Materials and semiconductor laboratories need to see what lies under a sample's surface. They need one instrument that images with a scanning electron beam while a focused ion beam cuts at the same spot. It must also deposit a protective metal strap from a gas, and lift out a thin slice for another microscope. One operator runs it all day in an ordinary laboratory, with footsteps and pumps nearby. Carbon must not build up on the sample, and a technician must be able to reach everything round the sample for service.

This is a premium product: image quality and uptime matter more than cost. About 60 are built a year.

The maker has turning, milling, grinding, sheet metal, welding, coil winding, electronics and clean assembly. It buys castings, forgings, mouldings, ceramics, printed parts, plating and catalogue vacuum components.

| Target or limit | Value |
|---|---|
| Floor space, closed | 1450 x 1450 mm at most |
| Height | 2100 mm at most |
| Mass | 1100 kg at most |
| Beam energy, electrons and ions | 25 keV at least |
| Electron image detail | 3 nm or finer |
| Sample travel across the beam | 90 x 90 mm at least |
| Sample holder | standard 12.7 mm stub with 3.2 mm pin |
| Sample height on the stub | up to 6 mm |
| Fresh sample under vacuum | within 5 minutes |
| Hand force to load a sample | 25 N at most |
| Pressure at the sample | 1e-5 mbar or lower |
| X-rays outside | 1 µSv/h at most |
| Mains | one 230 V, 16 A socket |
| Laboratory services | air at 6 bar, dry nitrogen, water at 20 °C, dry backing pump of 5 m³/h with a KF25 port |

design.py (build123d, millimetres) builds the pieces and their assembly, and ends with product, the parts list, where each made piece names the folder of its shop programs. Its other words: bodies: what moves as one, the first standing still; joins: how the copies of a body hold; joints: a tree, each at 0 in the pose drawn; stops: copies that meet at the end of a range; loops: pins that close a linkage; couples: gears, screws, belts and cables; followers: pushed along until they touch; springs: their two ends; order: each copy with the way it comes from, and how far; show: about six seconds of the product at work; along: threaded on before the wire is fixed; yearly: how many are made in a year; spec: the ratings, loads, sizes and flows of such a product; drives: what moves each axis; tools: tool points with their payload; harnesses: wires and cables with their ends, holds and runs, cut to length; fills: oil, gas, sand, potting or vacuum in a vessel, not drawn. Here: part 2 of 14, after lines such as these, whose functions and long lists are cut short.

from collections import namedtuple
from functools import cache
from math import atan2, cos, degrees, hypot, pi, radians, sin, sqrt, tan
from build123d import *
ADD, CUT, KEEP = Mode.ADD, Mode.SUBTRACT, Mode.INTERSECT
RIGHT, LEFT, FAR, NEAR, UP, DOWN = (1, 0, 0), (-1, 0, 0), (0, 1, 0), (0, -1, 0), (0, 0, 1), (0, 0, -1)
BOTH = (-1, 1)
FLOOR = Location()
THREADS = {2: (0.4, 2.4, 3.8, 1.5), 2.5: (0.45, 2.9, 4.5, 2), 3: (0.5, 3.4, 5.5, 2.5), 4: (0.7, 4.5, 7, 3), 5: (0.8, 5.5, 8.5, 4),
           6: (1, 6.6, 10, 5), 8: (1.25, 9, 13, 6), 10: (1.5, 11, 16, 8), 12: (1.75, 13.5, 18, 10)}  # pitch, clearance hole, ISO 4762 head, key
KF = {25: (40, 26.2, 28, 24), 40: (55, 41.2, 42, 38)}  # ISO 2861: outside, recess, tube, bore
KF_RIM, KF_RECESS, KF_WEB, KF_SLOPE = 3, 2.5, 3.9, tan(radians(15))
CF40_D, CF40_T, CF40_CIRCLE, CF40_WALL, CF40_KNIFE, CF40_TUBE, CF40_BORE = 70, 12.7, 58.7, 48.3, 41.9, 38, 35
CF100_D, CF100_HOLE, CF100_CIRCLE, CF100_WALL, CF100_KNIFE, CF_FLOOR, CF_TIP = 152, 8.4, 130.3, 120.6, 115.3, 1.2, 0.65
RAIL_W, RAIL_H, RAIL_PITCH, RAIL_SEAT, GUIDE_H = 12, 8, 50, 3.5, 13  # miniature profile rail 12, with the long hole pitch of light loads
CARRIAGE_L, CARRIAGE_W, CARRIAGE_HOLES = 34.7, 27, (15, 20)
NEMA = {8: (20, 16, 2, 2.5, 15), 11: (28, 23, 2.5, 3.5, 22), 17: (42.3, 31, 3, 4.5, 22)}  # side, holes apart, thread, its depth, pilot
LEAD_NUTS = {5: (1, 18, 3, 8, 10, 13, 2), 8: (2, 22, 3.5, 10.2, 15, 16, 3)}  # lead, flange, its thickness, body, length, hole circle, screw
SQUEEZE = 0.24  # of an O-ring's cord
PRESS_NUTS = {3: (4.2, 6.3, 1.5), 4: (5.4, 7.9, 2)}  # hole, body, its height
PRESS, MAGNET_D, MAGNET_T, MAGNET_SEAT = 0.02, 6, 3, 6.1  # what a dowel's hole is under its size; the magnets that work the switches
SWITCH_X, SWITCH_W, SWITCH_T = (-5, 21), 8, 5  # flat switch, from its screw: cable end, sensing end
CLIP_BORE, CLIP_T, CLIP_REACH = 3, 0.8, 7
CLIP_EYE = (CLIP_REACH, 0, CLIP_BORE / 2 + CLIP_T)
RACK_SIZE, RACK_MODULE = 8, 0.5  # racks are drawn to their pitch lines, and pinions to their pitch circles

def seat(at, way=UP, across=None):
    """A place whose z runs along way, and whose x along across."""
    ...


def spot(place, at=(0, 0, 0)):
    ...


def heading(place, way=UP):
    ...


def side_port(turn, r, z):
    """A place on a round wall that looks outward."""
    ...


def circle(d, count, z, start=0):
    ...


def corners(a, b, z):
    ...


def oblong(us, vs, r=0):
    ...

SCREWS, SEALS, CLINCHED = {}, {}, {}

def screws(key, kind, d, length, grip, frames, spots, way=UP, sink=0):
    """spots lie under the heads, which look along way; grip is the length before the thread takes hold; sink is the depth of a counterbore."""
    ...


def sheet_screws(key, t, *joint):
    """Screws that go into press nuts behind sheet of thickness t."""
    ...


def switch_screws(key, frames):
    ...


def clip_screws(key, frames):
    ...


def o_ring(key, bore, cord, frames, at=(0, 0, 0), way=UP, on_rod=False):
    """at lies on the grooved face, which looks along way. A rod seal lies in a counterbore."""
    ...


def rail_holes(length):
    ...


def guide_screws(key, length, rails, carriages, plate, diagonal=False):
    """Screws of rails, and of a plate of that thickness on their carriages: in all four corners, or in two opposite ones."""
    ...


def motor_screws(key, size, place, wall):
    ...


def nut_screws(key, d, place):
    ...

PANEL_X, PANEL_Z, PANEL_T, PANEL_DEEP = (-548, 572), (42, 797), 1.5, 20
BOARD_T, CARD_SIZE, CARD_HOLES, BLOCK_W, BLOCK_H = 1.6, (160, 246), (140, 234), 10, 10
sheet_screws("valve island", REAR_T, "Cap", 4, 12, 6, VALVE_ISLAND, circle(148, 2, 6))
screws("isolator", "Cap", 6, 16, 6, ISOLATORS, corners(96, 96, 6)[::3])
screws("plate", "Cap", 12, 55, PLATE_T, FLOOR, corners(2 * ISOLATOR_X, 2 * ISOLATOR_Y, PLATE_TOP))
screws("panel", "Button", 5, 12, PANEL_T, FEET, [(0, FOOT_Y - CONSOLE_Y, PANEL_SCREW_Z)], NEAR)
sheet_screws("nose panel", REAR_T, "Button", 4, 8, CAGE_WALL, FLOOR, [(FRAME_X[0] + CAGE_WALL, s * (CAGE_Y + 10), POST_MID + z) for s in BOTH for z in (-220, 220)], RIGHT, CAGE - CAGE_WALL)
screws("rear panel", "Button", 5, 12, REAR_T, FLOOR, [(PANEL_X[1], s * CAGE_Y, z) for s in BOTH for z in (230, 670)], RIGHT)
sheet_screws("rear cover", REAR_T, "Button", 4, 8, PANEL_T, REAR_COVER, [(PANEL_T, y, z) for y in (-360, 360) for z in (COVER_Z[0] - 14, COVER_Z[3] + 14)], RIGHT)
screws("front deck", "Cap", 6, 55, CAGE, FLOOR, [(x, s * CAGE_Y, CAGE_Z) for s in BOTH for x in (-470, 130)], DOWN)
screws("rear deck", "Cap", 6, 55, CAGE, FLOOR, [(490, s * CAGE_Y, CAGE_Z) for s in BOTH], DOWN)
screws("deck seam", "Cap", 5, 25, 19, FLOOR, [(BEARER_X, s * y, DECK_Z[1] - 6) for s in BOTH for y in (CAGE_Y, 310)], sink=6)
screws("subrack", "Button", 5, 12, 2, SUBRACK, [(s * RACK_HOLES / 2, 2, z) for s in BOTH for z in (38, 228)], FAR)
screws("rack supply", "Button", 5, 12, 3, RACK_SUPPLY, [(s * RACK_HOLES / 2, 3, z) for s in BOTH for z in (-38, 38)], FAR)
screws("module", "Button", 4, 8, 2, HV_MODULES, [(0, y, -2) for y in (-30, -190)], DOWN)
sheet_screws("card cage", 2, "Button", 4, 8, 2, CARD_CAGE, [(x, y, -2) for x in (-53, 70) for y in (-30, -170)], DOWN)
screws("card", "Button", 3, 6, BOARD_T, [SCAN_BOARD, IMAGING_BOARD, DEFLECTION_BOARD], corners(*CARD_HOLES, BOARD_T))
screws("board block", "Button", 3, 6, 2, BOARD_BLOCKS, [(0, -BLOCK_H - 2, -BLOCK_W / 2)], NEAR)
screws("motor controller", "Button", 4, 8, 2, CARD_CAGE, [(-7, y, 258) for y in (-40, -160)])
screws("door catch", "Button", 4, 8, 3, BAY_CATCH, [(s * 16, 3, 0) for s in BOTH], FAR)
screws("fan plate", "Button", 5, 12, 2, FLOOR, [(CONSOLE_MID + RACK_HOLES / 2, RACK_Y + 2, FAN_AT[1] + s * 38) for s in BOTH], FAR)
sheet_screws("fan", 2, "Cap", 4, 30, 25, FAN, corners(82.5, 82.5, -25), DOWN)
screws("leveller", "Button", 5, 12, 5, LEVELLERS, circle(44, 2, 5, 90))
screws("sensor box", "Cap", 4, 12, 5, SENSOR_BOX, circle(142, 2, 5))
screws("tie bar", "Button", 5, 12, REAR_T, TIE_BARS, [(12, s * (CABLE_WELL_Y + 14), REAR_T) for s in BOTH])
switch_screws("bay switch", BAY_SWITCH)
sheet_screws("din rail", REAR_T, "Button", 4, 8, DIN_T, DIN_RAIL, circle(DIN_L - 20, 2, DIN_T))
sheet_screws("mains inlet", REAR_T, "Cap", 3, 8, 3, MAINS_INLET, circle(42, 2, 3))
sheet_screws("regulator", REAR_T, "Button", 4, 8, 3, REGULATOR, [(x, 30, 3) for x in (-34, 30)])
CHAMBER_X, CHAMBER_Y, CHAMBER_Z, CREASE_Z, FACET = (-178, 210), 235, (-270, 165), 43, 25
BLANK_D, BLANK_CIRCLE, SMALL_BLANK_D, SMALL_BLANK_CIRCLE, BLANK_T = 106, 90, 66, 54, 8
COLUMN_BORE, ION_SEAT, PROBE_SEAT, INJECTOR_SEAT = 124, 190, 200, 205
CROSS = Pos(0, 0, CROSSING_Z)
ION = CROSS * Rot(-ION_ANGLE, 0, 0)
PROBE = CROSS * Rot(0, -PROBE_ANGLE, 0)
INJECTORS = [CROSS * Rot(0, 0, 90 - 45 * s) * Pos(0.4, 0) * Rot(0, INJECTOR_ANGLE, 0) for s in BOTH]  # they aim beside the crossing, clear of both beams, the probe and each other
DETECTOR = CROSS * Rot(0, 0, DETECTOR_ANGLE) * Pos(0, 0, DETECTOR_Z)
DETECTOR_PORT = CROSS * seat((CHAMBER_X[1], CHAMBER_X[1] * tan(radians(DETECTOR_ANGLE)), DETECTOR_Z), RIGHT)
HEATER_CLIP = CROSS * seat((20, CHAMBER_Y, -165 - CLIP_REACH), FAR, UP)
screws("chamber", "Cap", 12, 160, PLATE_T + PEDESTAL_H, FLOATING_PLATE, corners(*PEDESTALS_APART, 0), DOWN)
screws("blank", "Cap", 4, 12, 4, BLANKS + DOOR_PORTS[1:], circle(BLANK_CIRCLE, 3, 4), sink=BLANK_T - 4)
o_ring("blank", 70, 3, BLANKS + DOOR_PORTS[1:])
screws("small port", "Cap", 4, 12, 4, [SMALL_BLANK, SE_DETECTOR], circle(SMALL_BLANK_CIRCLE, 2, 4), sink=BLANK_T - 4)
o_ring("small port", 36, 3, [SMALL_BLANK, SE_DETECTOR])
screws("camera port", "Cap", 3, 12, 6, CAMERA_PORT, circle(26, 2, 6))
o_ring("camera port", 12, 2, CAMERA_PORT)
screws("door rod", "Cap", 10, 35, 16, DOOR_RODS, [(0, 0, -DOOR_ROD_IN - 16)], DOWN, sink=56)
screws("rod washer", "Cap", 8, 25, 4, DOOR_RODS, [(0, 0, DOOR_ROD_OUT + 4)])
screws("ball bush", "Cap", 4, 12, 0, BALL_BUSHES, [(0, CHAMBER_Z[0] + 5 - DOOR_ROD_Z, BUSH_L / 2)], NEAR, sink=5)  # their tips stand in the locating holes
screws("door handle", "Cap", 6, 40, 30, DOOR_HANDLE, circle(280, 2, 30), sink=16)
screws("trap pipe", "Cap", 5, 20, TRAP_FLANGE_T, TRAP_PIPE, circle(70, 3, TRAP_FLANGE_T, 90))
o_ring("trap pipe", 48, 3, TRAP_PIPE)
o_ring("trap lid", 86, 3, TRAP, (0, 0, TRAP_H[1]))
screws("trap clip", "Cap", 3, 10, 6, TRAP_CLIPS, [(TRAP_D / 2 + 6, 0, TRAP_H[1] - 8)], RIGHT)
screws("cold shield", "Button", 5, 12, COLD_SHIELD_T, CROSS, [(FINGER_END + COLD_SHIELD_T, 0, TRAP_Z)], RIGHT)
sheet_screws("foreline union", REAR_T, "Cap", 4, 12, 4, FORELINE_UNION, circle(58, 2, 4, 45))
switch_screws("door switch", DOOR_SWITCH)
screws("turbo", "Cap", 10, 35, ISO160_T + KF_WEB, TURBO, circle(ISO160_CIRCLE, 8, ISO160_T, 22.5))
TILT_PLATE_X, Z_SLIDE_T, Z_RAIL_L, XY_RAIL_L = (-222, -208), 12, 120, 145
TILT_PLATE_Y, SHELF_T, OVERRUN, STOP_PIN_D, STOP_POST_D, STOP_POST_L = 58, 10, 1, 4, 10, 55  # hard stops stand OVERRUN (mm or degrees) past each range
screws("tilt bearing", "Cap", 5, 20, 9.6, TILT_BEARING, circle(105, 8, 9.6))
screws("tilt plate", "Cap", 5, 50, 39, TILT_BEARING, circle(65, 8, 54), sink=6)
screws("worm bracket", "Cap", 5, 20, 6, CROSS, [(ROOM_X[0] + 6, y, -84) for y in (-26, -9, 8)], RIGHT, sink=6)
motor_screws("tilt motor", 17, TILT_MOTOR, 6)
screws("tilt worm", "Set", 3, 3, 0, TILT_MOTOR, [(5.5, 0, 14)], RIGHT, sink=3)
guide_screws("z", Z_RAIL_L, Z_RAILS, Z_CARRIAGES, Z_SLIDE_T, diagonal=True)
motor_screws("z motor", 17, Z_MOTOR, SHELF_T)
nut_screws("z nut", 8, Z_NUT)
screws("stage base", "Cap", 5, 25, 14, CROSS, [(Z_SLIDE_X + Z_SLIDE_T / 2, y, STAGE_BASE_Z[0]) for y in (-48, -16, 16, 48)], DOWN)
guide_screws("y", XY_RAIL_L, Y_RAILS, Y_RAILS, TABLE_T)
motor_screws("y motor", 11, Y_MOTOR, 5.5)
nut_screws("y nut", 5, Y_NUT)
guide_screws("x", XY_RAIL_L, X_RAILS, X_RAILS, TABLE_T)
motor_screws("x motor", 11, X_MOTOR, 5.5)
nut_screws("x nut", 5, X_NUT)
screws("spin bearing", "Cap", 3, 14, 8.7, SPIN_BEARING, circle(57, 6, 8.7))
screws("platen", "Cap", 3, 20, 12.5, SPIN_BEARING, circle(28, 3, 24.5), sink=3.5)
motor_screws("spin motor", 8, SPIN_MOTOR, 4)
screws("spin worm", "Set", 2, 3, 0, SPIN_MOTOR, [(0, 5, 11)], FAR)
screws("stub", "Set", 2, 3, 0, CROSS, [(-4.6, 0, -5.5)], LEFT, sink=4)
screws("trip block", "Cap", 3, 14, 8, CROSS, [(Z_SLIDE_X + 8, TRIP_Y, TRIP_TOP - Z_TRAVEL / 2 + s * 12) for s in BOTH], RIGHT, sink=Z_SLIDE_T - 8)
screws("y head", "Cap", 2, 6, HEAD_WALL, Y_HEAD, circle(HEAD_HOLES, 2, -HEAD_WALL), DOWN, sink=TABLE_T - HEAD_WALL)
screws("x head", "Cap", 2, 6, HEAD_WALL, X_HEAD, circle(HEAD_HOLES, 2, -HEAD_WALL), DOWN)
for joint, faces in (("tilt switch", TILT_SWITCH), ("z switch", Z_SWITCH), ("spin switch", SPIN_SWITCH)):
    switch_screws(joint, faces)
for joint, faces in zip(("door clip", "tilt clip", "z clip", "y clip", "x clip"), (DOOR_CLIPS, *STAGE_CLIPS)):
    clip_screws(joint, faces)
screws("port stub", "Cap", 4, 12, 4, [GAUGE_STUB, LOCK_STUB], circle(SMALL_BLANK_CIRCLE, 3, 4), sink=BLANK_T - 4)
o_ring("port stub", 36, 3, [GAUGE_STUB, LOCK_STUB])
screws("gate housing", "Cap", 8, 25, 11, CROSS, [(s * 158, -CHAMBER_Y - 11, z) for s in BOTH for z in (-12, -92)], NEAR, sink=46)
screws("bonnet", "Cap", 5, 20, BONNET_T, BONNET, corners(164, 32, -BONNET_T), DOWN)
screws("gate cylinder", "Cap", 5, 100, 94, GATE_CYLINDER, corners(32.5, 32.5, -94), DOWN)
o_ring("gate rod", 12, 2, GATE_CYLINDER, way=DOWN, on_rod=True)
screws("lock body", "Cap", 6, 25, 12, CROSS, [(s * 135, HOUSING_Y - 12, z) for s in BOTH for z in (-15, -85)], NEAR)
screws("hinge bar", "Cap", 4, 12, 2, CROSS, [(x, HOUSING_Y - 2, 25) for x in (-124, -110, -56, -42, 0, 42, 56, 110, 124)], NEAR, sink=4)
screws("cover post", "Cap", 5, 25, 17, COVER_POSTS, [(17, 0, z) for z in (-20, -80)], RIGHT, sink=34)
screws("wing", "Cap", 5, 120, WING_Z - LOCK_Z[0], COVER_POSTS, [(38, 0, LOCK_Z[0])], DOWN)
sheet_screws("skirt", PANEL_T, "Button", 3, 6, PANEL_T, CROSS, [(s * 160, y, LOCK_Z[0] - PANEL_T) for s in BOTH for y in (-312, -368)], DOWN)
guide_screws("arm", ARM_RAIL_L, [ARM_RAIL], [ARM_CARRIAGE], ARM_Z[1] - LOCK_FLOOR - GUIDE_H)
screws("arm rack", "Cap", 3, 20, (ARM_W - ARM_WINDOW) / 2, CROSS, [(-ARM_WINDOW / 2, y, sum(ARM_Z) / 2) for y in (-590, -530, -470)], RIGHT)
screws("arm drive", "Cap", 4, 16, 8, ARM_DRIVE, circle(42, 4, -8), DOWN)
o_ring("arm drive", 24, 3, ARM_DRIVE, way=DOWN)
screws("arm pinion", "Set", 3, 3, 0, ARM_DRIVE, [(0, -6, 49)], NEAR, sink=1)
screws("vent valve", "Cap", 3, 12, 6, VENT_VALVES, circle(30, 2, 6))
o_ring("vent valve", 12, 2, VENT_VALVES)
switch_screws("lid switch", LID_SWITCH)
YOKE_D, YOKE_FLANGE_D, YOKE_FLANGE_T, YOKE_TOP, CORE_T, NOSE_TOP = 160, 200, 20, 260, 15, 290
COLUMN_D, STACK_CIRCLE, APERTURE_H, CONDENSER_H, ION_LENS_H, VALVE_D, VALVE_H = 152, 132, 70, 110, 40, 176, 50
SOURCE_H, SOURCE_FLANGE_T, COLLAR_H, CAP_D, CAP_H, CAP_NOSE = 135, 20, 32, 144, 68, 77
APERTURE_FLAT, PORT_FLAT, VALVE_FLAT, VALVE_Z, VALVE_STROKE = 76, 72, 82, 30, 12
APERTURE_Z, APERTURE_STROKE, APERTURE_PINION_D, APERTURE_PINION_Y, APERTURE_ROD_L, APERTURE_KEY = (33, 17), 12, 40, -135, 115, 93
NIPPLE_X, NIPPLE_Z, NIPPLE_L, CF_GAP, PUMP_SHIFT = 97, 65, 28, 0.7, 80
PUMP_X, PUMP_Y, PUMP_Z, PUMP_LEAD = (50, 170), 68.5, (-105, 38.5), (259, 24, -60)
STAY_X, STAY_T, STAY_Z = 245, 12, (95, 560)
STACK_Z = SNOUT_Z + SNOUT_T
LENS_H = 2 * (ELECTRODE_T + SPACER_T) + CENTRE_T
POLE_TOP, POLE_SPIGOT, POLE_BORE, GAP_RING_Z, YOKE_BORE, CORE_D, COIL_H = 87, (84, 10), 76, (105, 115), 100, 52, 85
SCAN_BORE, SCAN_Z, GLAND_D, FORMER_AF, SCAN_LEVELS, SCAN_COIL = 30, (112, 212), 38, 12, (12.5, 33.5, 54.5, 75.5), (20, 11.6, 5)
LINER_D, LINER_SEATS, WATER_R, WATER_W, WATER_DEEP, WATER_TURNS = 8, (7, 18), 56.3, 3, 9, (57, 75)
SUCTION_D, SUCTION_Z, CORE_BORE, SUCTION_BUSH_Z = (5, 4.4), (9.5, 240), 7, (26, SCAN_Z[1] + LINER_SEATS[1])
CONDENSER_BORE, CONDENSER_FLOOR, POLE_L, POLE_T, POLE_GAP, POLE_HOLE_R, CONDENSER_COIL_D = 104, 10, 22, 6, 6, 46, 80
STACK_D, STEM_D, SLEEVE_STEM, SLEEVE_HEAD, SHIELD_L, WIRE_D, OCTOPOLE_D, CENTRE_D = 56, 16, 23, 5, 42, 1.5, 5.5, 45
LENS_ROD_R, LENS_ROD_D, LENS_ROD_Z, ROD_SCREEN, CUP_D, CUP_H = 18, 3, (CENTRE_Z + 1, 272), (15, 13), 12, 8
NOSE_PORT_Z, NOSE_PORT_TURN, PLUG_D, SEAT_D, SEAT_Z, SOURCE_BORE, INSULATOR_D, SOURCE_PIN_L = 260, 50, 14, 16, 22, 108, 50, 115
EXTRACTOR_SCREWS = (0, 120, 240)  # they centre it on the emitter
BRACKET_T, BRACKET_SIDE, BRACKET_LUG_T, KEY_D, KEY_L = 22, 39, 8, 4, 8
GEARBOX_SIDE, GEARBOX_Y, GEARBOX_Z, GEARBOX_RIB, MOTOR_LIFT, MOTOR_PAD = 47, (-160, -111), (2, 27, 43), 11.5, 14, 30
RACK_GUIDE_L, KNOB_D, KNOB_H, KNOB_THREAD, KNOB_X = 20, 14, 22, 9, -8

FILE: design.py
GEAR_ROOF, GEAR_ROOM = 2.5, APERTURE_PINION_D + 2
LUG_D, LUG_W, LUG_H, SCALLOP_W, COIL_VENT_Z, COIL_VENT_TURNS = 172, 22, 26, 16.4, 30, (-52, -44, -36)
BYPASS_AT, BYPASS_BLOCK, BYPASS_D, BYPASS_SPIGOT, BYPASS_BORE, MANIFOLD_HALF = (93, -6), (22, 40, 42), 18, (12, 7), 9, 21
STRIP_W, STRIP_LIFT, ECCENTRIC_D, ECCENTRIC_HEAD, THROW = 5, 1.4, 6, (11, 2), 0.6
BALL_D, BALL_SHANK, KEY_BALL_R, PLUG_BALL_AT, SEAT_PIN_AT = 3, (2, 6.5), 3, (7.5, -24), (11, 0, VALVE_H - 13)
DOWELS, DOWEL_HOLES = circle(STACK_CIRCLE, 2, 0, -20), (KEY_D - PRESS, KEY_D + PRESS)  # tight in the lower housing, free in the upper
SOURCE_FLOOR, GUN_SHIELD_Z, GUN_SHIELD_T, SEAT_RIM = 16, (19, SOURCE_H - 4), 1.5, (VALVE_H - 6, VALVE_H - 3)
BOX_X, BOX_Y, BOX_Z, BOX_T = (190, 430), (-207, -77), (202, 474), 2
TRAY_X, TRAY_Y, TRAY_DEEP, STRAP_Z = (136, 428), (-213, -75), 22, 340

APERTURES = [CROSS * Pos(0, 0, YOKE_TOP + CORE_T), ION * Pos(0, 0, NOSE_TOP) * Rot(0, 0, 180)]
CONDENSER, ION_LENS = (at * Pos(0, 0, APERTURE_H) for at in APERTURES)
VALVES = [CONDENSER * Pos(0, 0, CONDENSER_H), ION_LENS * Pos(0, 0, ION_LENS_H)]
SOURCES = [at * Pos(0, 0, VALVE_H) * Rot(0, 0, turn) for at, turn in zip(VALVES, (0, 180))]
STACKED = [*APERTURES, CONDENSER, ION_LENS, *VALVES, *SOURCES]
SOURCE_FLANGES = [at * Pos(0, 0, SOURCE_H + CF_GAP) for at in SOURCES]
COLLARS = [at * Pos(0, 0, SOURCE_FLANGE_T) for at in SOURCE_FLANGES]
CAPS = [at * Pos(0, 0, COLLAR_H) for at in COLLARS]
BEAM_PLUGS = [at * seat((CAP_NOSE, 0, 36), RIGHT) for at in CAPS]
EXTRACTOR_PLUGS = [at * seat((CAP_NOSE, 14, 13), RIGHT) for at in CAPS]
ION_STACK = ION * Rot(0, 0, 25)
LENS_MIDDLE = ION_LENS * Pos(0, 0, ION_LENS_H - LENS_H / 2)
LENS_ENDS = [LENS_MIDDLE * Rot(turn, 0, 0) * Pos(0, 0, -LENS_H / 2) for turn in (0, 180)]
SLEEVES = [ION_STACK * Pos(0, 0, STACK_Z + k * (SHIELD_L + SLEEVE_HEAD)) for k in range(3)]  # two octopoles and the blanker
ION_PORTS = [ION_STACK * side_port(0, 39.5, NOSE_PORT_Z), ION_STACK * side_port(NOSE_PORT_TURN, 39.5, NOSE_PORT_Z), LENS_MIDDLE * side_port(180, 73.5, 0)]
CONTACT_REACH = (39.5 - LENS_ROD_R - LENS_ROD_D / 2, 0, 73.5 - CENTRE_D / 2)
LINER_FEET = [CROSS * Pos(0, 0, SCAN_Z[0]), CONDENSER * Pos(0, 0, CONDENSER_FLOOR)]
LINER_SPAN = SCAN_Z[1] - SCAN_Z[0]
SCAN_COILS = [LINER_FEET[0] * side_port(turn + 45 * (z == SCAN_LEVELS[-1]), FORMER_AF / 2, z)
              for z in SCAN_LEVELS for turn in range(0, 360, 90)]  # two deflectors, and the stigmator's two quadrupoles, 45 degrees apart
FORMER_TWIST = sum(SCAN_LEVELS[-2:]) / 2
LENS_SOCKET = CROSS * side_port(20, YOKE_D / 2 - 1.5, SCAN_Z[1] - 6)
WATER_PORTS = [CROSS * side_port(turn, YOKE_D / 2 - 0.5, YOKE_TOP - 6) for turn in WATER_TURNS]
APERTURE_RODS = [at * seat((0, 0, z), NEAR) for at in APERTURES for z in APERTURE_Z]
APERTURE_MOTOR_X = (RACK_SIZE + APERTURE_PINION_D) / 2 - RACK_MODULE
APERTURE_MOTORS = [at * seat((s * APERTURE_MOTOR_X, APERTURE_PINION_Y, z + MOTOR_LIFT), DOWN) for at in APERTURES for s, z in zip(BOTH, APERTURE_Z)]
LOCK_KNOBS = [at * Pos(KNOB_X, THROW - APERTURE_KEY, APERTURE_Z[0] + (ECCENTRIC_D - PRESS) / 2 + KNOB_THREAD) for at in APERTURES]
APERTURE_KEYS = [at * seat((0, 0, APERTURE_KEY - THROW), LEFT, UP) for at in APERTURE_RODS]
APERTURE_STRIPS = [at * seat((0, STRIP_LIFT, 0), FAR, UP) for at in APERTURE_RODS]
ACTUATORS = [at * seat((0, -VALVE_FLAT, VALVE_Z), NEAR) for at in VALVES]
KEY_BALLS = [at * Pos(THROW, 0, KEY_BALL_R) for at in APERTURE_KEYS] + [at * seat((PLUG_BALL_AT[0], 0, PLUG_BALL_AT[1]), LEFT) for at in ACTUATORS]
PLUG_FACE, SEAT_FACE = seat((0, 0, VALVE_STROKE - VALVE_FLAT), (0, 1, -1)), seat((0, 0, VALVE_Z), (0, -1, -1))  # they meet at 45 degrees to the beam
PUMP_PORTS = [at * seat((PORT_FLAT, 0, APERTURE_H / 2), RIGHT) for at in APERTURES]
PUMPS = [at * Pos(NIPPLE_X + CF_GAP, 0, 0) for at in (SOURCES[0] * Pos(0, 0, NIPPLE_Z), APERTURES[0] * Pos(PUMP_SHIFT, 0, APERTURE_H / 2), SOURCES[1] * Pos(0, 0, NIPPLE_Z))]
NIPPLES = [at * seat((-CF_GAP, 0, 0), LEFT) for at in PUMPS]
BYPASS_VALVE = APERTURES[0] * Pos(120, 0, APERTURE_H / 2 + MANIFOLD_HALF)
BYPASS_PIPE, BYPASS_L = APERTURES[0] * Pos(*BYPASS_AT, APERTURE_H / 2 + MANIFOLD_HALF), APERTURE_H / 2 - MANIFOLD_HALF + CONDENSER_H
BYPASS_PORTS = [at * seat((VALVE_FLAT, BYPASS_AT[1], VALVE_Z), RIGHT) for at in VALVES]
VALVE_FACETS = [side_port(turn, VALVE_FLAT, 22) for turn in (-135, -45)]
LUG_ROOT = 5.2
LUG_HOLES = [side_port(turn, LUG_D / 2, CONDENSER_H - LUG_H / 2) for turn in range(45, 360, 90)]
COIL_VENTS = [side_port(turn, COLUMN_D / 2, COIL_VENT_Z) for turn in COIL_VENT_TURNS]
LENS_DETECTOR = CROSS * side_port(-35, YOKE_D / 2 - 2, SUCTION_Z[1])
CONDENSER_SOCKET = CONDENSER * Rot(0, 0, -14) * seat((0, 1 - COLUMN_D / 2, 93), NEAR)
CONDENSER_GAPS = [CONDENSER * seat((0, 0, CONDENSER_FLOOR + k * (POLE_L + POLE_GAP / 2)), UP, heading(CONDENSER_SOCKET)) for k in (1, 3)]
CONDENSER_PLUG = CONDENSER_SOCKET * seat((0, 0, 50), (0.6, -0.8, 0), UP)
PREAMPLIFIER, PREAMPLIFIER_CAN = CROSS * Pos(-105, -140, CHAMBER_Z[1]), Pos(0, 0, 76) * Rot(0, 101, 0)
PREAMPLIFIER_OUT, PREAMPLIFIER_IN = ((0, s * 9, 28) for s in BOTH)
TRAY = CROSS * Pos(sum(TRAY_X) / 2, sum(TRAY_Y) / 2, BOX_Z[0])
BOX_PLUGS = [CROSS * seat((BOX_X[0], y, 250), LEFT, UP) for y in (-180, -155)]
BOX_OUTLET = CROSS * seat((348, -180, BOX_Z[0] - BOX_T), DOWN)
COLUMN_BOARD_SIZE, COLUMN_BOARD_HOLES, STANDOFF_D, STANDOFF_L = (150, 110), (138, 98), 5.4, 10
COLUMN_BOARD = CROSS * seat((sum(BOX_X) / 2, BOX_Y[1] - STANDOFF_L, sum(BOX_Z) / 2), NEAR)
STANDOFFS = [COLUMN_BOARD * Pos(p) for p in corners(*COLUMN_BOARD_HOLES, -STANDOFF_L)]
STAY_HOLES = [(STAY_X - NIPPLE_X - CF_GAP - shift, PUMP_Y, z) for shift in (0, PUMP_SHIFT) for z in (-30, -80)]

screws("objective", "Cap", 8, 25, 11, CROSS, circle(178, 6, CHAMBER_Z[1] + 11), sink=YOKE_FLANGE_T - 11)
o_ring("objective", 135, 4, CROSS, (0, 0, CHAMBER_Z[1]))
screws("gap ring", "Cap", 3, 12, 6, CROSS, circle(92, 3, GAP_RING_Z[0] + 6), sink=4)
o_ring("gap ring", 78, 3, CROSS, (0, 0, GAP_RING_Z[0]), DOWN)
o_ring("core", CORE_D, 2, CROSS, (0, 0, GAP_RING_Z[1]), on_rod=True)
o_ring("inner water", 103, 2, CROSS, (0, 0, YOKE_TOP))
o_ring("outer water", 118, 2, CROSS, (0, 0, YOKE_TOP))
o_ring("liner foot", LINER_D, 2, LINER_FEET, on_rod=True)
o_ring("foot face", 20, 2, LINER_FEET[0], (0, 0, -LINER_SEATS[0]), DOWN)
o_ring("liner head", LINER_D, 2, LINER_FEET, (0, 0, LINER_SPAN), DOWN, on_rod=True)
o_ring("gland", 32, 2, CROSS, (0, 0, SCAN_Z[1]), DOWN)
o_ring("lens detector", 8, 2, LENS_DETECTOR, (0, 0, -53), on_rod=True)
o_ring("ion port", 14, 2, ION_PORTS, way=DOWN)
o_ring("valve plug", 7, 2, [at * PLUG_FACE for at in ACTUATORS])
o_ring("bypass valve", 20, 2, BYPASS_VALVE, way=DOWN)
o_ring("bypass foot", BYPASS_SPIGOT[0], 2, BYPASS_PIPE, on_rod=True)
o_ring("bypass head", BYPASS_SPIGOT[0], 2, VALVES[0], (*BYPASS_AT, 0), DOWN, on_rod=True)
o_ring("bypass block", 14, 2, BYPASS_PORTS[0], way=DOWN)
screws("bypass block", "Cap", 4, 30, BYPASS_BLOCK[0], BYPASS_PORTS[0], circle(28, 2, BYPASS_BLOCK[0]))
o_ring("bypass plug", 8, 2, BYPASS_PORTS[1], on_rod=True)
screws("bypass plug", "Cap", 8, 25, 0, BYPASS_PORTS[1], [(0, 0, 0)])  # the ion column has no liner to pass by
screws("column earth", "Button", 4, 8, 0, [VALVES[0] * at for at in VALVE_FACETS], [(0, 0, 0)])  # earthing points
screws("ion nose", "Cap", 6, 25, 14, ION, circle(102, 6, ION_SEAT + 14))
o_ring("ion nose", 78, 3, ION, (0, 0, ION_SEAT))
screws("core", "Cap", 6, 16, 8, CROSS, circle(STACK_CIRCLE, 4, YOKE_TOP + 8), sink=CORE_T - 8)
screws("aperture housing", "Cap", 6, 55, 46, APERTURES, circle(STACK_CIRCLE, 4, 46, 45), sink=APERTURE_H - 46)
screws("condenser", "Cap", 6, 55, 46, CONDENSER, circle(STACK_CIRCLE, 4, 46, 22.5), sink=CONDENSER_H - 46)
screws("ion lens", "Cap", 6, 40, 31, ION_LENS, circle(STACK_CIRCLE, 4, 31, 22.5), sink=ION_LENS_H - 31)
screws("valve housing", "Cap", 6, 40, 31, VALVES, circle(STACK_CIRCLE, 4, 31, 45), sink=VALVE_H - 31)
screws("source chamber", "Cap", 6, 16, 8, SOURCES, circle(164, 8, 8, 22.5))
for joint, faces in (("aperture housing", APERTURES), ("condenser", CONDENSER), ("ion lens", ION_LENS), ("valve housing", VALVES[1])):
    o_ring(joint, 110, 3, faces)
screws("source flange", "Cap", 8, 25, 11 + CF_GAP, SOURCE_FLANGES, circle(CF100_CIRCLE, 16, 11, 11.25), sink=SOURCE_FLANGE_T - 11)
screws("collar", "Cap", 4, 30, 24, COLLARS, circle(STACK_CIRCLE, 4, 24, 45), sink=COLLAR_H - 24)
screws("extractor", "Set", 3, 3, 0, [at * Rot(0, 0, turn) for at in SOURCE_FLANGES for turn in EXTRACTOR_SCREWS], [(21, 0, -61)], RIGHT)
screws("cap", "Cap", 5, 80, CAP_H, CAPS, circle(STACK_CIRCLE, 6, CAP_H, 30))
screws("gun earth", "Button", 5, 12, 0, CAPS[0], [(CAP_NOSE, 42, 56)], RIGHT)
screws("fill plug", "Button", 5, 12, 0, CAPS, [(0, -43, CAP_H)])  # with PTFE tape; the insulating liquid is filled and drawn off here
o_ring("collar", 103, 2, COLLARS, way=DOWN)
o_ring("cap", 103, 2, CAPS)
screws("aperture bracket", "Cap", 4, 30, BRACKET_T, APERTURES, [(s * 20, -APERTURE_FLAT - BRACKET_T, 8) for s in BOTH], NEAR, sink=-GEARBOX_Y[0] - APERTURE_FLAT - BRACKET_T)
screws("bracket lug", "Cap", 4, 16, BRACKET_LUG_T, APERTURES, [(5, -APERTURE_FLAT - BRACKET_LUG_T, 53)], NEAR)
screws("gear cover", "Button", 3, 6, PANEL_T, APERTURES, [(0, APERTURE_PINION_Y + s * 18, GEARBOX_Z[0] - PANEL_T) for s in BOTH], DOWN)
screws("rack guide", "Cap", 3, 20, 15, APERTURES, [(s * 7, GEARBOX_Y[0] - 15, sum(APERTURE_Z) / 2) for s in BOTH], NEAR, sink=RACK_GUIDE_L - 15)
screws("aperture strip", "Cap", 2, 3, 0.1, APERTURE_STRIPS, [(7, 0, 0.1)])
screws("eccentric", "Set", 3, 3, 0, APERTURES, [(KNOB_X, THROW - APERTURE_KEY, APERTURE_Z[1] - (ECCENTRIC_D - PRESS) / 2 - 3)], DOWN, sink=9.5)  # it locks the lower one, and the knob the upper
o_ring("aperture rod", 8, 2, APERTURE_RODS, (0, 0, APERTURE_FLAT), on_rod=True)
screws("aperture motor", "Cap", 2, 6, GEAR_ROOF, APERTURE_MOTORS, circle(17, 2, GEAR_ROOF))
screws("aperture pinion", "Set", 3, 3, 0, APERTURE_MOTORS, [(0, 5, 8)], FAR)
screws("actuator", "Cap", 4, 16, 8, ACTUATORS, corners(30, 30, 8))
o_ring("actuator", 24, 3, ACTUATORS)
screws("pump port", "Cap", 4, 12, 4, PUMP_PORTS, circle(SMALL_BLANK_CIRCLE, 2, 4), sink=BLANK_T - 4)
o_ring("pump port", 36, 3, PUMP_PORTS)
screws("pump", "Cap", 6, 25, CF40_T + CF_GAP, NIPPLES, circle(CF40_CIRCLE, 6, -CF40_T - CF_GAP), DOWN)
screws("pump shield", "Button", 4, 8, PANEL_T, PUMPS, [(x, 0, PUMP_Z[1] + PANEL_T) for x in (70, 150)])
screws("pump stay", "Cap", 6, 40, 28, CROSS, [(CHAMBER_X[1] + 28, PUMP_Y + PANEL_T + STAY_T / 2, z) for z in (108, 150)], RIGHT)
screws("stayed pump", "Cap", 6, 25, STAY_T + PANEL_T, FLOOR, [spot(PUMPS[k // 2], (x, y + PANEL_T + STAY_T, z)) for k, (x, y, z) in enumerate(STAY_HOLES)], FAR)
screws("preamplifier", "Cap", 4, 12, 4, PREAMPLIFIER, circle(50, 2, 4))
screws("tray bearer", "Cap", 6, 25, 14, CROSS, [(x, -135, CHAMBER_Z[1] + 14) for x in (162, 192)], sink=21)
screws("tray gusset", "Cap", 6, 25, 14, CROSS, [(CHAMBER_X[1] + 14, -100, z) for z in (95, 110)], RIGHT)
screws("amplifier case", "Button", 5, 12, 2 * BOX_T, CROSS, [(x, y, BOX_Z[0] + BOX_T) for x, y in ((220, -160), (220, -122), (305, -100))])
sheet_screws("amplifier lid", BOX_T, "Button", 4, 8, BOX_T, CROSS, [*((x, BOX_Y[0], BOX_Z[1] - 9) for x in (207, 254, 324, 360)), *((x, BOX_Y[0], BOX_Z[0] + 9) for x in (201, 351, 414))], NEAR)
sheet_screws("tray lip", BOX_T, "Button", 4, 8, 0, CROSS, [(x, TRAY_Y[0], BOX_Z[0] - 16) for x in (230, 288)], NEAR)  # earthing points
sheet_screws("lid strap", BOX_T, "Button", 4, 8, PANEL_T, CROSS, [(363, BOX_Y[0] - PANEL_T, STRAP_Z)], NEAR)
sheet_screws("box plug", BOX_T, "Cap", 3, 8, 4, BOX_PLUGS, circle(47, 2, 4))
sheet_screws("box outlet", BOX_T, "Cap", 3, 8, 4, BOX_OUTLET, circle(47, 2, 4))
screws("column board", "Button", 3, 6, BOARD_T, COLUMN_BOARD, corners(*COLUMN_BOARD_HOLES, BOARD_T))

# ---- Lift-out probe, measured along its axis from the crossing: X carries Y, then Z and the needle's turn
PROBE_TIP, PROBE_XY, PROBE_Z, PROBE_RAIL_L = 23.5, 10, 25, 70  # the needle can go 1.5 past the crossing
PROBE_TUBE_D, PROBE_TUBE_Z, PROBE_BASE_X, PROBE_HALF, PROBE_BASE_TOP, PROBE_PLATE_T, PROBE_TOP, PROBE_MOTOR_Z = 64, (285, 405), (-68, 60), 45, 420, 20, 612, 655
PROBE_X_Z = PROBE_BASE_TOP + GUIDE_H
PROBE_Y_Z = PROBE_X_Z + PROBE_PLATE_T + GUIDE_H
MAST_Y, PROBE_SCREW_X, PROBE_COLLAR_Z, PROBE_SHAFT_Z = (25, 38), 56, 395, (43, 645)
PROBE_FLARE_D, PROBE_SEAM_Z, PROBE_EAR_X, PROBE_SLIDE_Y, PROBE_SLIDE_WEB, PROBE_SHELF_Y, HOOD_T = 86, 345, 66, (-14, MAST_Y[0] - GUIDE_H), 5, -22, 2
HOOD_SIDE = [(74, 500, 10), (92, 514, 10), (92, 546, 10), (82, 562, 3)]
PROBE_BELLOWS, PROBE_SLEEVE, PROBE_SLEEVE_END, STEM_BUSH_L = (37, 27, PROBE_COLLAR_Z - PROBE_TUBE_Z[0]), (12, 9), 150, 6
PROBE_NOSE_END, PROBE_SPIGOT_L, STEM_BUSH_D = 65, 10, 4.5
TRIP_REACH = SWITCH_X[1] + 0.5 + STOP_PIN_D / 2  # from a switch's screw to the pin that it senses

PROBE_X_RAILS = [PROBE * Pos(0, s * 30, PROBE_BASE_TOP) for s in BOTH]
PROBE_X_MOTOR = PROBE * seat((30, 63, 437), LEFT)
PROBE_X_NUT = PROBE_X_MOTOR * Pos(0, 0, 40)
PROBE_Y_RAILS = [PROBE * seat((x, 0, PROBE_X_Z + PROBE_PLATE_T), UP, FAR) for x in (-20.5, 40)]
PROBE_Y_MOTOR = PROBE * seat((-48, PROBE_HALF + 5.5, 476), NEAR)
PROBE_Y_NUT = PROBE_Y_MOTOR * Pos(0, 0, 40)
PROBE_Z_RAIL = PROBE * seat((0, MAST_Y[0], PROBE_TOP - Z_RAIL_L / 2), NEAR, UP)
PROBE_Z_CARRIAGES = [PROBE_Z_RAIL * Pos(x, 0, 0) for x in (-8, 30)]
PROBE_Z_MOTOR = PROBE * seat((PROBE_SCREW_X, 0, 552), DOWN)
PROBE_Z_NUT = PROBE * seat((PROBE_SCREW_X, 0, 530), UP, FAR)
PROBE_TURN = PROBE * seat((0, 0, PROBE_MOTOR_Z), DOWN)
PROBE_SOCKET = PROBE * seat((PROBE_BASE_X[0], 0, 412.5), LEFT)
PROBE_SWITCHES = [PROBE * at for at in (Pos(-55, -12, PROBE_BASE_TOP), seat((17, -39, PROBE_X_Z + PROBE_PLATE_T), UP, FAR), seat((-21, MAST_Y[0], 603), NEAR, DOWN))]
PROBE_PINS = [at * Pos(TRIP_REACH + out, 0, 1) for at, out in zip(PROBE_SWITCHES, (PROBE_XY / 2, PROBE_XY / 2, 0))]

screws("probe port", "Cap", 4, 16, 8, PROBE, circle(52, 3, PROBE_SEAT + 8))
o_ring("probe port", 36, 3, PROBE, (0, 0, PROBE_SEAT))
screws("probe tube", "Cap", 3, 14, 8, PROBE, circle(PROBE_TUBE_D - 6, 4, PROBE_TUBE_Z[0] - 8, 45), DOWN)
screws("probe base", "Cap", 3, 14, 8, PROBE, circle(PROBE_TUBE_D - 6, 4, PROBE_TUBE_Z[1] + 8, 45), sink=7)
guide_screws("probe x", PROBE_RAIL_L, PROBE_X_RAILS, PROBE_X_RAILS, PROBE_PLATE_T, diagonal=True)
motor_screws("probe x motor", 11, PROBE_X_MOTOR, 5.5)
nut_screws("probe x nut", 5, PROBE_X_NUT)
guide_screws("probe y", PROBE_RAIL_L, PROBE_Y_RAILS, PROBE_Y_RAILS, PROBE_PLATE_T, diagonal=True)
motor_screws("probe y motor", 11, PROBE_Y_MOTOR, 5.5)
nut_screws("probe y nut", 5, PROBE_Y_NUT)
screws("probe mast", "Cap", 4, 16, 9, PROBE, [(x, MAST_Y[0] + 9, PROBE_Y_Z + PROBE_PLATE_T / 2) for x in (-12, 12, 40)], FAR, sink=4)
guide_screws("probe z", Z_RAIL_L, [PROBE_Z_RAIL], PROBE_Z_CARRIAGES, PROBE_SLIDE_WEB, diagonal=True)
motor_screws("probe z motor", 17, PROBE_Z_MOTOR, 6)
nut_screws("probe z nut", 8, PROBE_Z_NUT)
screws("probe sleeve", "Set", 3, 3, 0, PROBE, [(0, -9, z) for z in (526, 603)], NEAR, sink=5)
screws("probe motor holder", "Cap", 3, 10, 4, PROBE, circle(21, 2, PROBE_TOP + 4))
o_ring("probe motor holder", 3, 1, PROBE, (0, 0, PROBE_TOP), on_rod=True)
screws("probe coupling", "Set", 2, 3, 0, PROBE, [(0, -4.5, PROBE_SHAFT_Z[1] + s * 3) for s in BOTH], NEAR)
screws("probe socket", "Cap", 3, 10, 4, PROBE_SOCKET, circle(28, 2, 4))
screws("probe hood", "Button", 3, 6, HOOD_T, PROBE, [(PROBE_SCREW_X + s * 8, PROBE_SHELF_Y - HOOD_T, 549) for s in BOTH], NEAR)
for joint, faces in zip("xyz", PROBE_SWITCHES):
    switch_screws(f"probe {joint} switch", faces)

# ---- Gas injectors
INJECTOR_TIP, INJECTOR_STROKE, INJECTOR_TOP, CRUCIBLE_D, CRUCIBLE_Z, CRUCIBLE_HEAD_D, CRUCIBLE_HEAD_Z = 25.6, 25, 335, 14, (150, 295), 20, (285, 289)
INJECTOR_SPRING, CHARGE_TOP, GAS_SEAT_Z, GAS_STEM_D, GAS_STEM_TOP, GAS_LIFT = (19, 15.8, 53), 187, (151, 178), 3, 305, 2
GAS_SEAT_D, STEM_GLAND_L, GAS_VALVE_TOP, GAS_VALVE_PORT, INJECTOR_ROD_Z = (3, 1), 1.4, 325, (-25, 0, 330), 330.5
SPRING_FLOOR = CRUCIBLE_HEAD_Z[0] - INJECTOR_SPRING[2]
INJECTOR_CYLINDERS = [at * seat((0, 0, INJECTOR_TOP), DOWN, LEFT) for at in INJECTORS]
HEATER, HEATER_D, HEATER_L, HEATER_OUT = Pos(-4.6, 0, CRUCIBLE_HEAD_Z[1]), 3.1, 90, 16

screws("injector", "Cap", 4, 16, 8, INJECTORS, circle(48, 3, INJECTOR_SEAT + 8))
o_ring("injector", 24, 3, INJECTORS, (0, 0, INJECTOR_SEAT))
o_ring("crucible", CRUCIBLE_D, 2, INJECTORS, (0, 0, INJECTOR_SEAT), DOWN, on_rod=True)
STEM_BUSHES = [PROBE * Pos(0, 0, z) for z in (PROBE_NOSE_END, PROBE_TOP - 1.25 - STEM_BUSH_L)] + [at * Pos(0, 0, CHARGE_TOP) for at in INJECTORS]
o_ring("gas stem", GAS_STEM_D, 1, INJECTORS, (0, 0, CHARGE_TOP + STEM_BUSH_L), DOWN, on_rod=True)
screws("injector cylinder", "Cap", 3, 70, 60, INJECTOR_CYLINDERS, corners(18, 18, -60)[::3], DOWN)
clip_screws("heater clip", HEATER_CLIP)

# ---- Backscatter detector, measured outward from the electron beam
SLEEVE_X, SLEEVE_W, SLEEVE_Z, SLEEVE_T, SLEEVE_PITCH, SLEEVE_HOLE = (270, 635), 92, (-75, 27), 1, 9, 5
DETECTOR_STROKE, WEDGE_END, BEAM_TOP, DETECTOR_SLIDE_X, DETECTOR_RAIL_L, BLADE_Z = 150, 285, -66, 520, 195, (11, 13)
DETECTOR_AXIS = DETECTOR * seat((0, 0, 0), RIGHT)
DETECTOR_RAIL = DETECTOR * Pos(DETECTOR_SLIDE_X - DETECTOR_STROKE / 2, 0, BEAM_TOP)
DETECTOR_CARRIAGE = DETECTOR * Pos(DETECTOR_SLIDE_X, 0, BEAM_TOP)
DETECTOR_MOTOR = DETECTOR * seat((566, 0, -28), LEFT)
DETECTOR_NUT = DETECTOR * seat((DETECTOR_SLIDE_X + 4, 0, -28), RIGHT)
DETECTOR_FLANGE_T, DETECTOR_POST_T, DETECTOR_COLLAR_X, DETECTOR_SHAFT, BLADE_BOSS = 10, 10, (DETECTOR_SLIDE_X - 14, DETECTOR_SLIDE_X - 4), (10, 4, 7), (44, 50)
DETECTOR_BELLOWS = (26, 13, DETECTOR_COLLAR_X[0] - WEDGE_END)
WEDGE_FACE = DETECTOR.inverse() * DETECTOR_PORT * Pos(0, 0, DETECTOR_FLANGE_T)
DETECTOR_PIN = DETECTOR_CARRIAGE * Pos(0, -28, 1)
DETECTOR_SWITCHES = [DETECTOR_PIN * seat((x, 0, -1), UP, way) for x, way in ((TRIP_REACH, LEFT), (-DETECTOR_STROKE - TRIP_REACH, RIGHT))]
DIODE_PORT = DETECTOR_AXIS * Pos(0, 0, DETECTOR_COLLAR_X[1])
DIODE_CLIP = DETECTOR * seat((WEDGE_END + DETECTOR_POST_T / 2, 24, -32), FAR, UP)

screws("detector wedge", "Cap", 5, 20, DETECTOR_FLANGE_T, DETECTOR_PORT, corners(64, 64, DETECTOR_FLANGE_T))
o_ring("detector wedge", 48, 3, DETECTOR_PORT)
screws("detector post", "Cap", 4, 16, DETECTOR_POST_T, DETECTOR, [(WEDGE_END + DETECTOR_POST_T, s * 19, z) for s in BOTH for z in (4, -18)], RIGHT)
screws("detector beam", "Cap", 5, 20, 4, DETECTOR, [(WEDGE_END + DETECTOR_POST_T / 2, s * 15, BEAM_TOP - 4) for s in BOTH], DOWN, sink=5)
screws("detector wall", "Cap", 3, 12, 5, DETECTOR, [(563, s * 15, BEAM_TOP - 5) for s in BOTH], DOWN, sink=4)
guide_screws("detector", DETECTOR_RAIL_L, [DETECTOR_RAIL], [DETECTOR_CARRIAGE], 8)
motor_screws("detector motor", 17, DETECTOR_MOTOR, 6)
nut_screws("detector nut", 8, DETECTOR_NUT)
screws("detector collar", "Cap", 3, 14, 8, DETECTOR_AXIS, circle(19, 2, DETECTOR_SLIDE_X + 4))
o_ring("diode port", 6, 1, DIODE_PORT, way=DOWN)
switch_screws("detector switch", DETECTOR_SWITCHES)
clip_screws("diode clip", DIODE_CLIP)
screws("detector blade", "Set", 3, 3, 0, DETECTOR, [(DETECTOR_STROKE + sum(BLADE_BOSS) / 2, -6.5, 0)], NEAR, sink=2.5)
screws("sleeve", "Button", 3, 6, SLEEVE_T, [DETECTOR * seat((x, s * SLEEVE_W / 2, -70.5), (0, s, 0)) for s in BOTH for x in (310, 610)], [(0, 0, 0)])


# ---- Features
def block(xs, ys, zs, mode=ADD):
    with Locations(tuple(sum(pair) / 2 for pair in (xs, ys, zs))):
        Box(*(abs(b - a) for a, b in (xs, ys, zs)), mode=mode)


def rod(d, at, way, length, mode=ADD):
    with Locations(Plane(origin=at, z_dir=way)):
        Cylinder(d / 2, length, align=(Align.CENTER, Align.CENTER, Align.MIN), mode=mode)


def disc(d, low, high, mode=ADD, place=FLOOR):
    with Locations(place * Pos(0, 0, (low + high) / 2)):
        Cylinder(d / 2, high - low, mode=mode)


def outline(points, plane):
    """A sketch through points (u, v) or (u, v, corner radius)."""
    with BuildSketch(plane, mode=Mode.PRIVATE) as sketch:
        with BuildLine():
            Polyline(*(p[:2] for p in points), close=True)
        make_face()
        for u, v, r in (p for p in points if len(p) > 2 and p[2]):
            fillet(sketch.vertices().sort_by_distance((u, v, 0))[0], r)
    return sketch.sketch


def prism(axis, points, low, high, mode=ADD):
    """An extrusion along an axis; points are (y, z) for X, (x, z) for Y and (x, y) for Z."""
    plane = {"X": Plane.YZ.offset(low), "Y": Plane.XZ.offset(-high), "Z": Plane.XY.offset(low)}[axis]
    extrude(outline(points, plane), amount=high - low, dir=plane.z_dir, mode=mode)


def turned(points, mode=ADD, place=FLOOR):
    """A profile (radius, height), revolved about the z of place."""
    revolve(outline(points, Plane(place * Plane.XZ.location)), axis=Axis(place), mode=mode)


def threaded_end(d, length):
    """The profile of a threaded spigot, from its tip to the relief at its shoulder on z = 0."""
    pitch = THREADS[d][0]
    root = d / 2 - 0.72 * pitch
    return [(0, length), (root, length), (d / 2, length - 0.72 * pitch), (d / 2, 2 * pitch), (root, 2 * pitch), (root, 0)]


def folded(axis, line, t, low, high, r=None, mode=ADD):
    """Sheet of thickness t to the left of a line of points, bent at each with the inside radius r."""
    line, sides = [Vector(*p) for p in line], ([], [])
    ways = [(b - a).normalized() for a, b in zip(line, line[1:])]
    for p, a, b in zip(line, [ways[0], *ways], [*ways, ways[-1]]):
        q, turn, inside = p + Vector(-a.Y - b.Y, a.X + b.X) * (t / (1 + a.dot(b))), a.cross(b).Z, r or t
        sides[0].append((p.X, p.Y, 0 if abs(turn) < 1e-9 else inside + t * (turn > 0)))
        sides[1].append((q.X, q.Y, 0 if abs(turn) < 1e-9 else inside + t * (turn < 0)))
    prism(axis, sides[0] + sides[1][::-1], low, high, mode)


def pan(w, h, deep, t):
    """A panel with its face on z = 0 and four edges folded down."""
    folded("Y", [(w / 2, -deep), (w / 2, 0), (-w / 2, 0), (-w / 2, -deep)], t, 2 * t - h / 2, h / 2 - 2 * t)
    folded("X", [(h / 2, -deep), (h / 2, 0), (-h / 2, 0), (-h / 2, -deep)], t, 2 * t - w / 2, w / 2 - 2 * t)


def box_tube(axis, w, h, wall, length):
    prism(axis, oblong((-w / 2, w / 2), (-h / 2, h / 2), 1.5 * wall), -length / 2, length / 2)
    prism(axis, oblong((wall - w / 2, w / 2 - wall), (wall - h / 2, h / 2 - wall), 0.5 * wall), -length / 2, length / 2, CUT)


def staggered(pitch, across, rows):
    """Middles of a field of holes at 60 degrees, about the origin."""
    return [((i - (across - 1 - j % 2) / 2) * pitch, (j - (rows - 1) / 2) * pitch * sin(pi / 3)) for j in range(rows) for i in range(across - j % 2)]


def perforate(place, t, hole, middles):
    """Punches the wire hole at each of middles through the sheet that lies under the xy plane of place."""
    with BuildPart(mode=Mode.PRIVATE) as punch:
        extrude(Face(hole), amount=t + 1, both=True)
    with Locations(*(place * Pos(u, v) for u, v in middles)):
        add(punch.part, mode=CUT)


def vent_field(panel, t, hole, middles):
    """A large field of holes through the face of a pan: its two skins take the outlines, and a wall lines each hole."""
    *rest, inner, outer = panel.faces().sort_by(SortBy.AREA)
    holes = [Pos(u, v) * hole for u, v in middles]
    skins = [Face(skin.outer_wire(), [Pos(0, 0, skin.center().Z) * one for one in holes]) for skin in (inner, outer)]
    walls = [Face.extrude(side, (0, 0, -t)) for one in holes for side in one.edges()]
    add(Solid(Shell(rest + skins + walls)), clean=False, mode=Mode.REPLACE)


def seats(item, place=None):
    """Where an entry's screws or seals sit: in their own frame, or as a piece at place sees them."""
    return item.seats if place is None else [place.inverse() * frame * at for frame in item.frames for at in item.seats]


def bores(places, d, low, high):
    with Locations(*(at * Pos(0, 0, (low + high) / 2) for at in places)):
        Cylinder(d / 2, high - low, mode=CUT)

def clearance(key, place=None, hole=None):
    joint = SCREWS[key]
    bores(seats(joint, place), hole or THREADS[joint.d][1], -joint.grip, 0)
    if joint.sink:
        bores(seats(joint, place), round(THREADS[joint.d][2] + 0.9), 0, joint.sink)


def tapped(key, place=None):
    joint = SCREWS[key]
    pitch = THREADS[joint.d][0]
    bores(seats(joint, place), joint.d, -joint.length - 1.5 * pitch, -joint.grip)
    bores(seats(joint, place), round(joint.d - pitch, 2), -joint.length - 3.5 * pitch, -joint.grip)


def nut_holes(key, place=None):
    nuts = CLINCHED[key]
    bores(seats(nuts, place), PRESS_NUTS[nuts.d][0], -nuts.grip, 0)


def hexagon(af, low, high, mode=ADD):
    with BuildSketch(Plane.XY.offset(low), mode=Mode.PRIVATE) as flats:
        RegularPolygon(af / 2, 6, major_radius=False)
    extrude(flats.sketch, amount=high - low, dir=UP, mode=mode)


def slot(place, apart, w, low, high):
    """A slot along the x of place, its ends' middles so far apart."""
    with BuildSketch(Plane(place).offset(low), mode=Mode.PRIVATE) as shape:
        SlotCenterToCenter(apart, w)
    extrude(shape.sketch, amount=high - low, dir=heading(place), mode=CUT)


def groove(key, place=None):
    seal = SEALS[key]
    middle = (seal.bore + seal.cord) / 2
    for at in seats(seal, place):
        if seal.on_rod:
            disc(seal.bore + 1.6 * seal.cord, -1.25 * seal.cord, 0, CUT, at)
        else:
            turned(oblong((middle - 0.65 * seal.cord, middle + 0.65 * seal.cord), ((SQUEEZE - 1) * seal.cord, 0)), CUT, at)


def kf_end(size, length, place=FLOOR):
    """A KF flange with its face on z = 0 and its tube up to length."""
    outside, recess, tube, bore = (d / 2 for d in KF[size])
    turned([(bore, KF_RECESS), (recess, KF_RECESS), (recess, 0), (outside, 0), (outside, KF_RIM), (tube, KF_RIM + KF_SLOPE * (outside - tube)), (tube, length), (bore, length)], ADD, place)


def knife_edge(bore, knife, wall):
    """The profile of a CF face on z = 0, from the bore outward; the flange lies above it."""
    return [(bore / 2, CF_FLOOR), (knife / 2 - 0.2, CF_FLOOR), (knife / 2, CF_TIP), (knife / 2 + (CF_FLOOR - CF_TIP) / tan(radians(20)), CF_FLOOR), (wall / 2, CF_FLOOR), (wall / 2, 0)]


def cf40_end(length, place=FLOOR):
    """A CF40 flange with its face on z = 0 and its tube up to length."""
    turned([*knife_edge(CF40_BORE, CF40_KNIFE, CF40_WALL), (CF40_D / 2, 0), (CF40_D / 2, CF40_T), (CF40_TUBE / 2, CF40_T), (CF40_TUBE / 2, length), (CF40_BORE / 2, length)], ADD, place)


def motor_seat(key, size, place):
    """Pilot bore and screw holes for a stepper motor."""
    bores([place.inverse() * frame for frame in SCREWS[key].frames], NEMA[size][4] + 0.1, 0, SCREWS[key].grip)
    clearance(key, place)


def nut_seat(key, d, place):
    bores([place.inverse() * frame for frame in SCREWS[key].frames], LEAD_NUTS[d][3] + 0.3, -30, 0)
    tapped(key, place)


def cord_ring(points, cord):
    """An O-ring laid along an outline in the xy plane."""
    path = outline(points, Plane.XY).face().outer_wire()
    edge = path.edges().filter_by(GeomType.LINE)[0]
    with BuildSketch(Plane(origin=edge @ 0, z_dir=edge % 0), mode=Mode.PRIVATE) as section:
        Circle(cord / 2)
    sweep(section.sketch, path)


# ---- Standard parts and catalogue units
@cache
def make_screw(kind, d, length):
    pitch, _, head, key = THREADS[d]
    tip = [(0, -length), (d / 2 - 0.6 * pitch, -length), (d / 2, 0.6 * pitch - length), (d / 2, 0)]
    heads = {"Cap": [(head / 2, 0), (head / 2, 0.9 * d), (head / 2 - 0.1 * d, d), (0, d)], "Set": [(0, 0)],
             "Button": [(0.95 * d, 0), (0.95 * d, 0.1 * d), (0.72 * d, 0.38 * d), (0.42 * d, 0.55 * d), (0, 0.55 * d)]}
    with BuildPart() as screw:
        turned(tip + heads[kind])
        with BuildSketch(Plane.XY.offset(heads[kind][-1][1])):
            RegularPolygon({"Cap": key, "Button": 0.6 * d, "Set": 0.5 * d}[kind] / 2, 6, major_radius=False)
        extrude(amount=-0.4 * d, mode=CUT)
    return screw.part


@cache
def make_o_ring(bore, cord):
    with BuildPart() as ring:
        Torus((bore + cord) / 2, cord / 2)
    return ring.part


@cache
def make_ring(outside, bore, length):
    """Bushes, washers, pins and bellows, from z = 0 up."""
    with BuildPart() as ring:
        disc(outside, 0, length)
        if bore:
            disc(bore, 0, length, CUT)
    return ring.part


@cache
def make_nut(d, af, high):
    with BuildPart() as nut:
        hexagon(af, 0, high)
        disc(d, 0, high, CUT)
    return nut.part


@cache
def make_press_nut(d):
    shank, body, high = PRESS_NUTS[d]
    with BuildPart() as nut:
        turned([(d / 2, -0.9), (shank / 2, -0.9), (shank / 2, 0), (body / 2, 0), (body / 2, high), (d / 2, high)])
    return nut.part


@cache
def make_flat_switch():
    with BuildPart() as switch:
        prism("Z", oblong(SWITCH_X, (-SWITCH_W / 2, SWITCH_W / 2), 1), 0, SWITCH_T)
        clearance("bay switch")
    return switch.part


@cache
def make_cable_clip():
    with BuildPart() as clip:
        block((-3.5, CLIP_REACH), (-3, 3), (0, CLIP_T))
        disc(CLIP_BORE + 2 * CLIP_T, -3, 3, ADD, seat(CLIP_EYE, FAR))
        disc(CLIP_BORE, -3, 3, CUT, seat(CLIP_EYE, FAR))
        clearance("door clip")
    return clip.part


@cache
def make_rail(length):
    w = RAIL_W / 2
    side = [(w, 0), (w, 3.6), (w - 1, 4.6), (w - 1, 5.4), (w, 6.4), (w, RAIL_H)]
    with BuildPart() as rail:
        prism("X", side + [(-y, z) for y, z in side[::-1]], -length / 2, length / 2)
        with Locations(*((x, 0, RAIL_H) for x, _, _ in rail_holes(length))):
            CounterBoreHole(1.75, 3, RAIL_H - RAIL_SEAT)
    return rail.part


@cache
def make_carriage():
    w = RAIL_W / 2 + 0.05
    side = [(w, 0), (w, 3.6), (w - 1, 4.6), (w - 1, 5.4), (w, 6.4), (w, RAIL_H + 0.05)]
    with BuildPart() as carriage:
        block((-10.85, 10.85), (-CARRIAGE_W / 2, CARRIAGE_W / 2), (3, GUIDE_H))
        block((-CARRIAGE_L / 2, CARRIAGE_L / 2), (-13, 13), (3, GUIDE_H - 0.5))  # end caps
        prism("X", side + [(-y, z) for y, z in side[::-1]], -20, 20, CUT)
        bores([Pos(p) for p in corners(*CARRIAGE_HOLES, GUIDE_H)], 3, -3.5, 0)
    return carriage.part
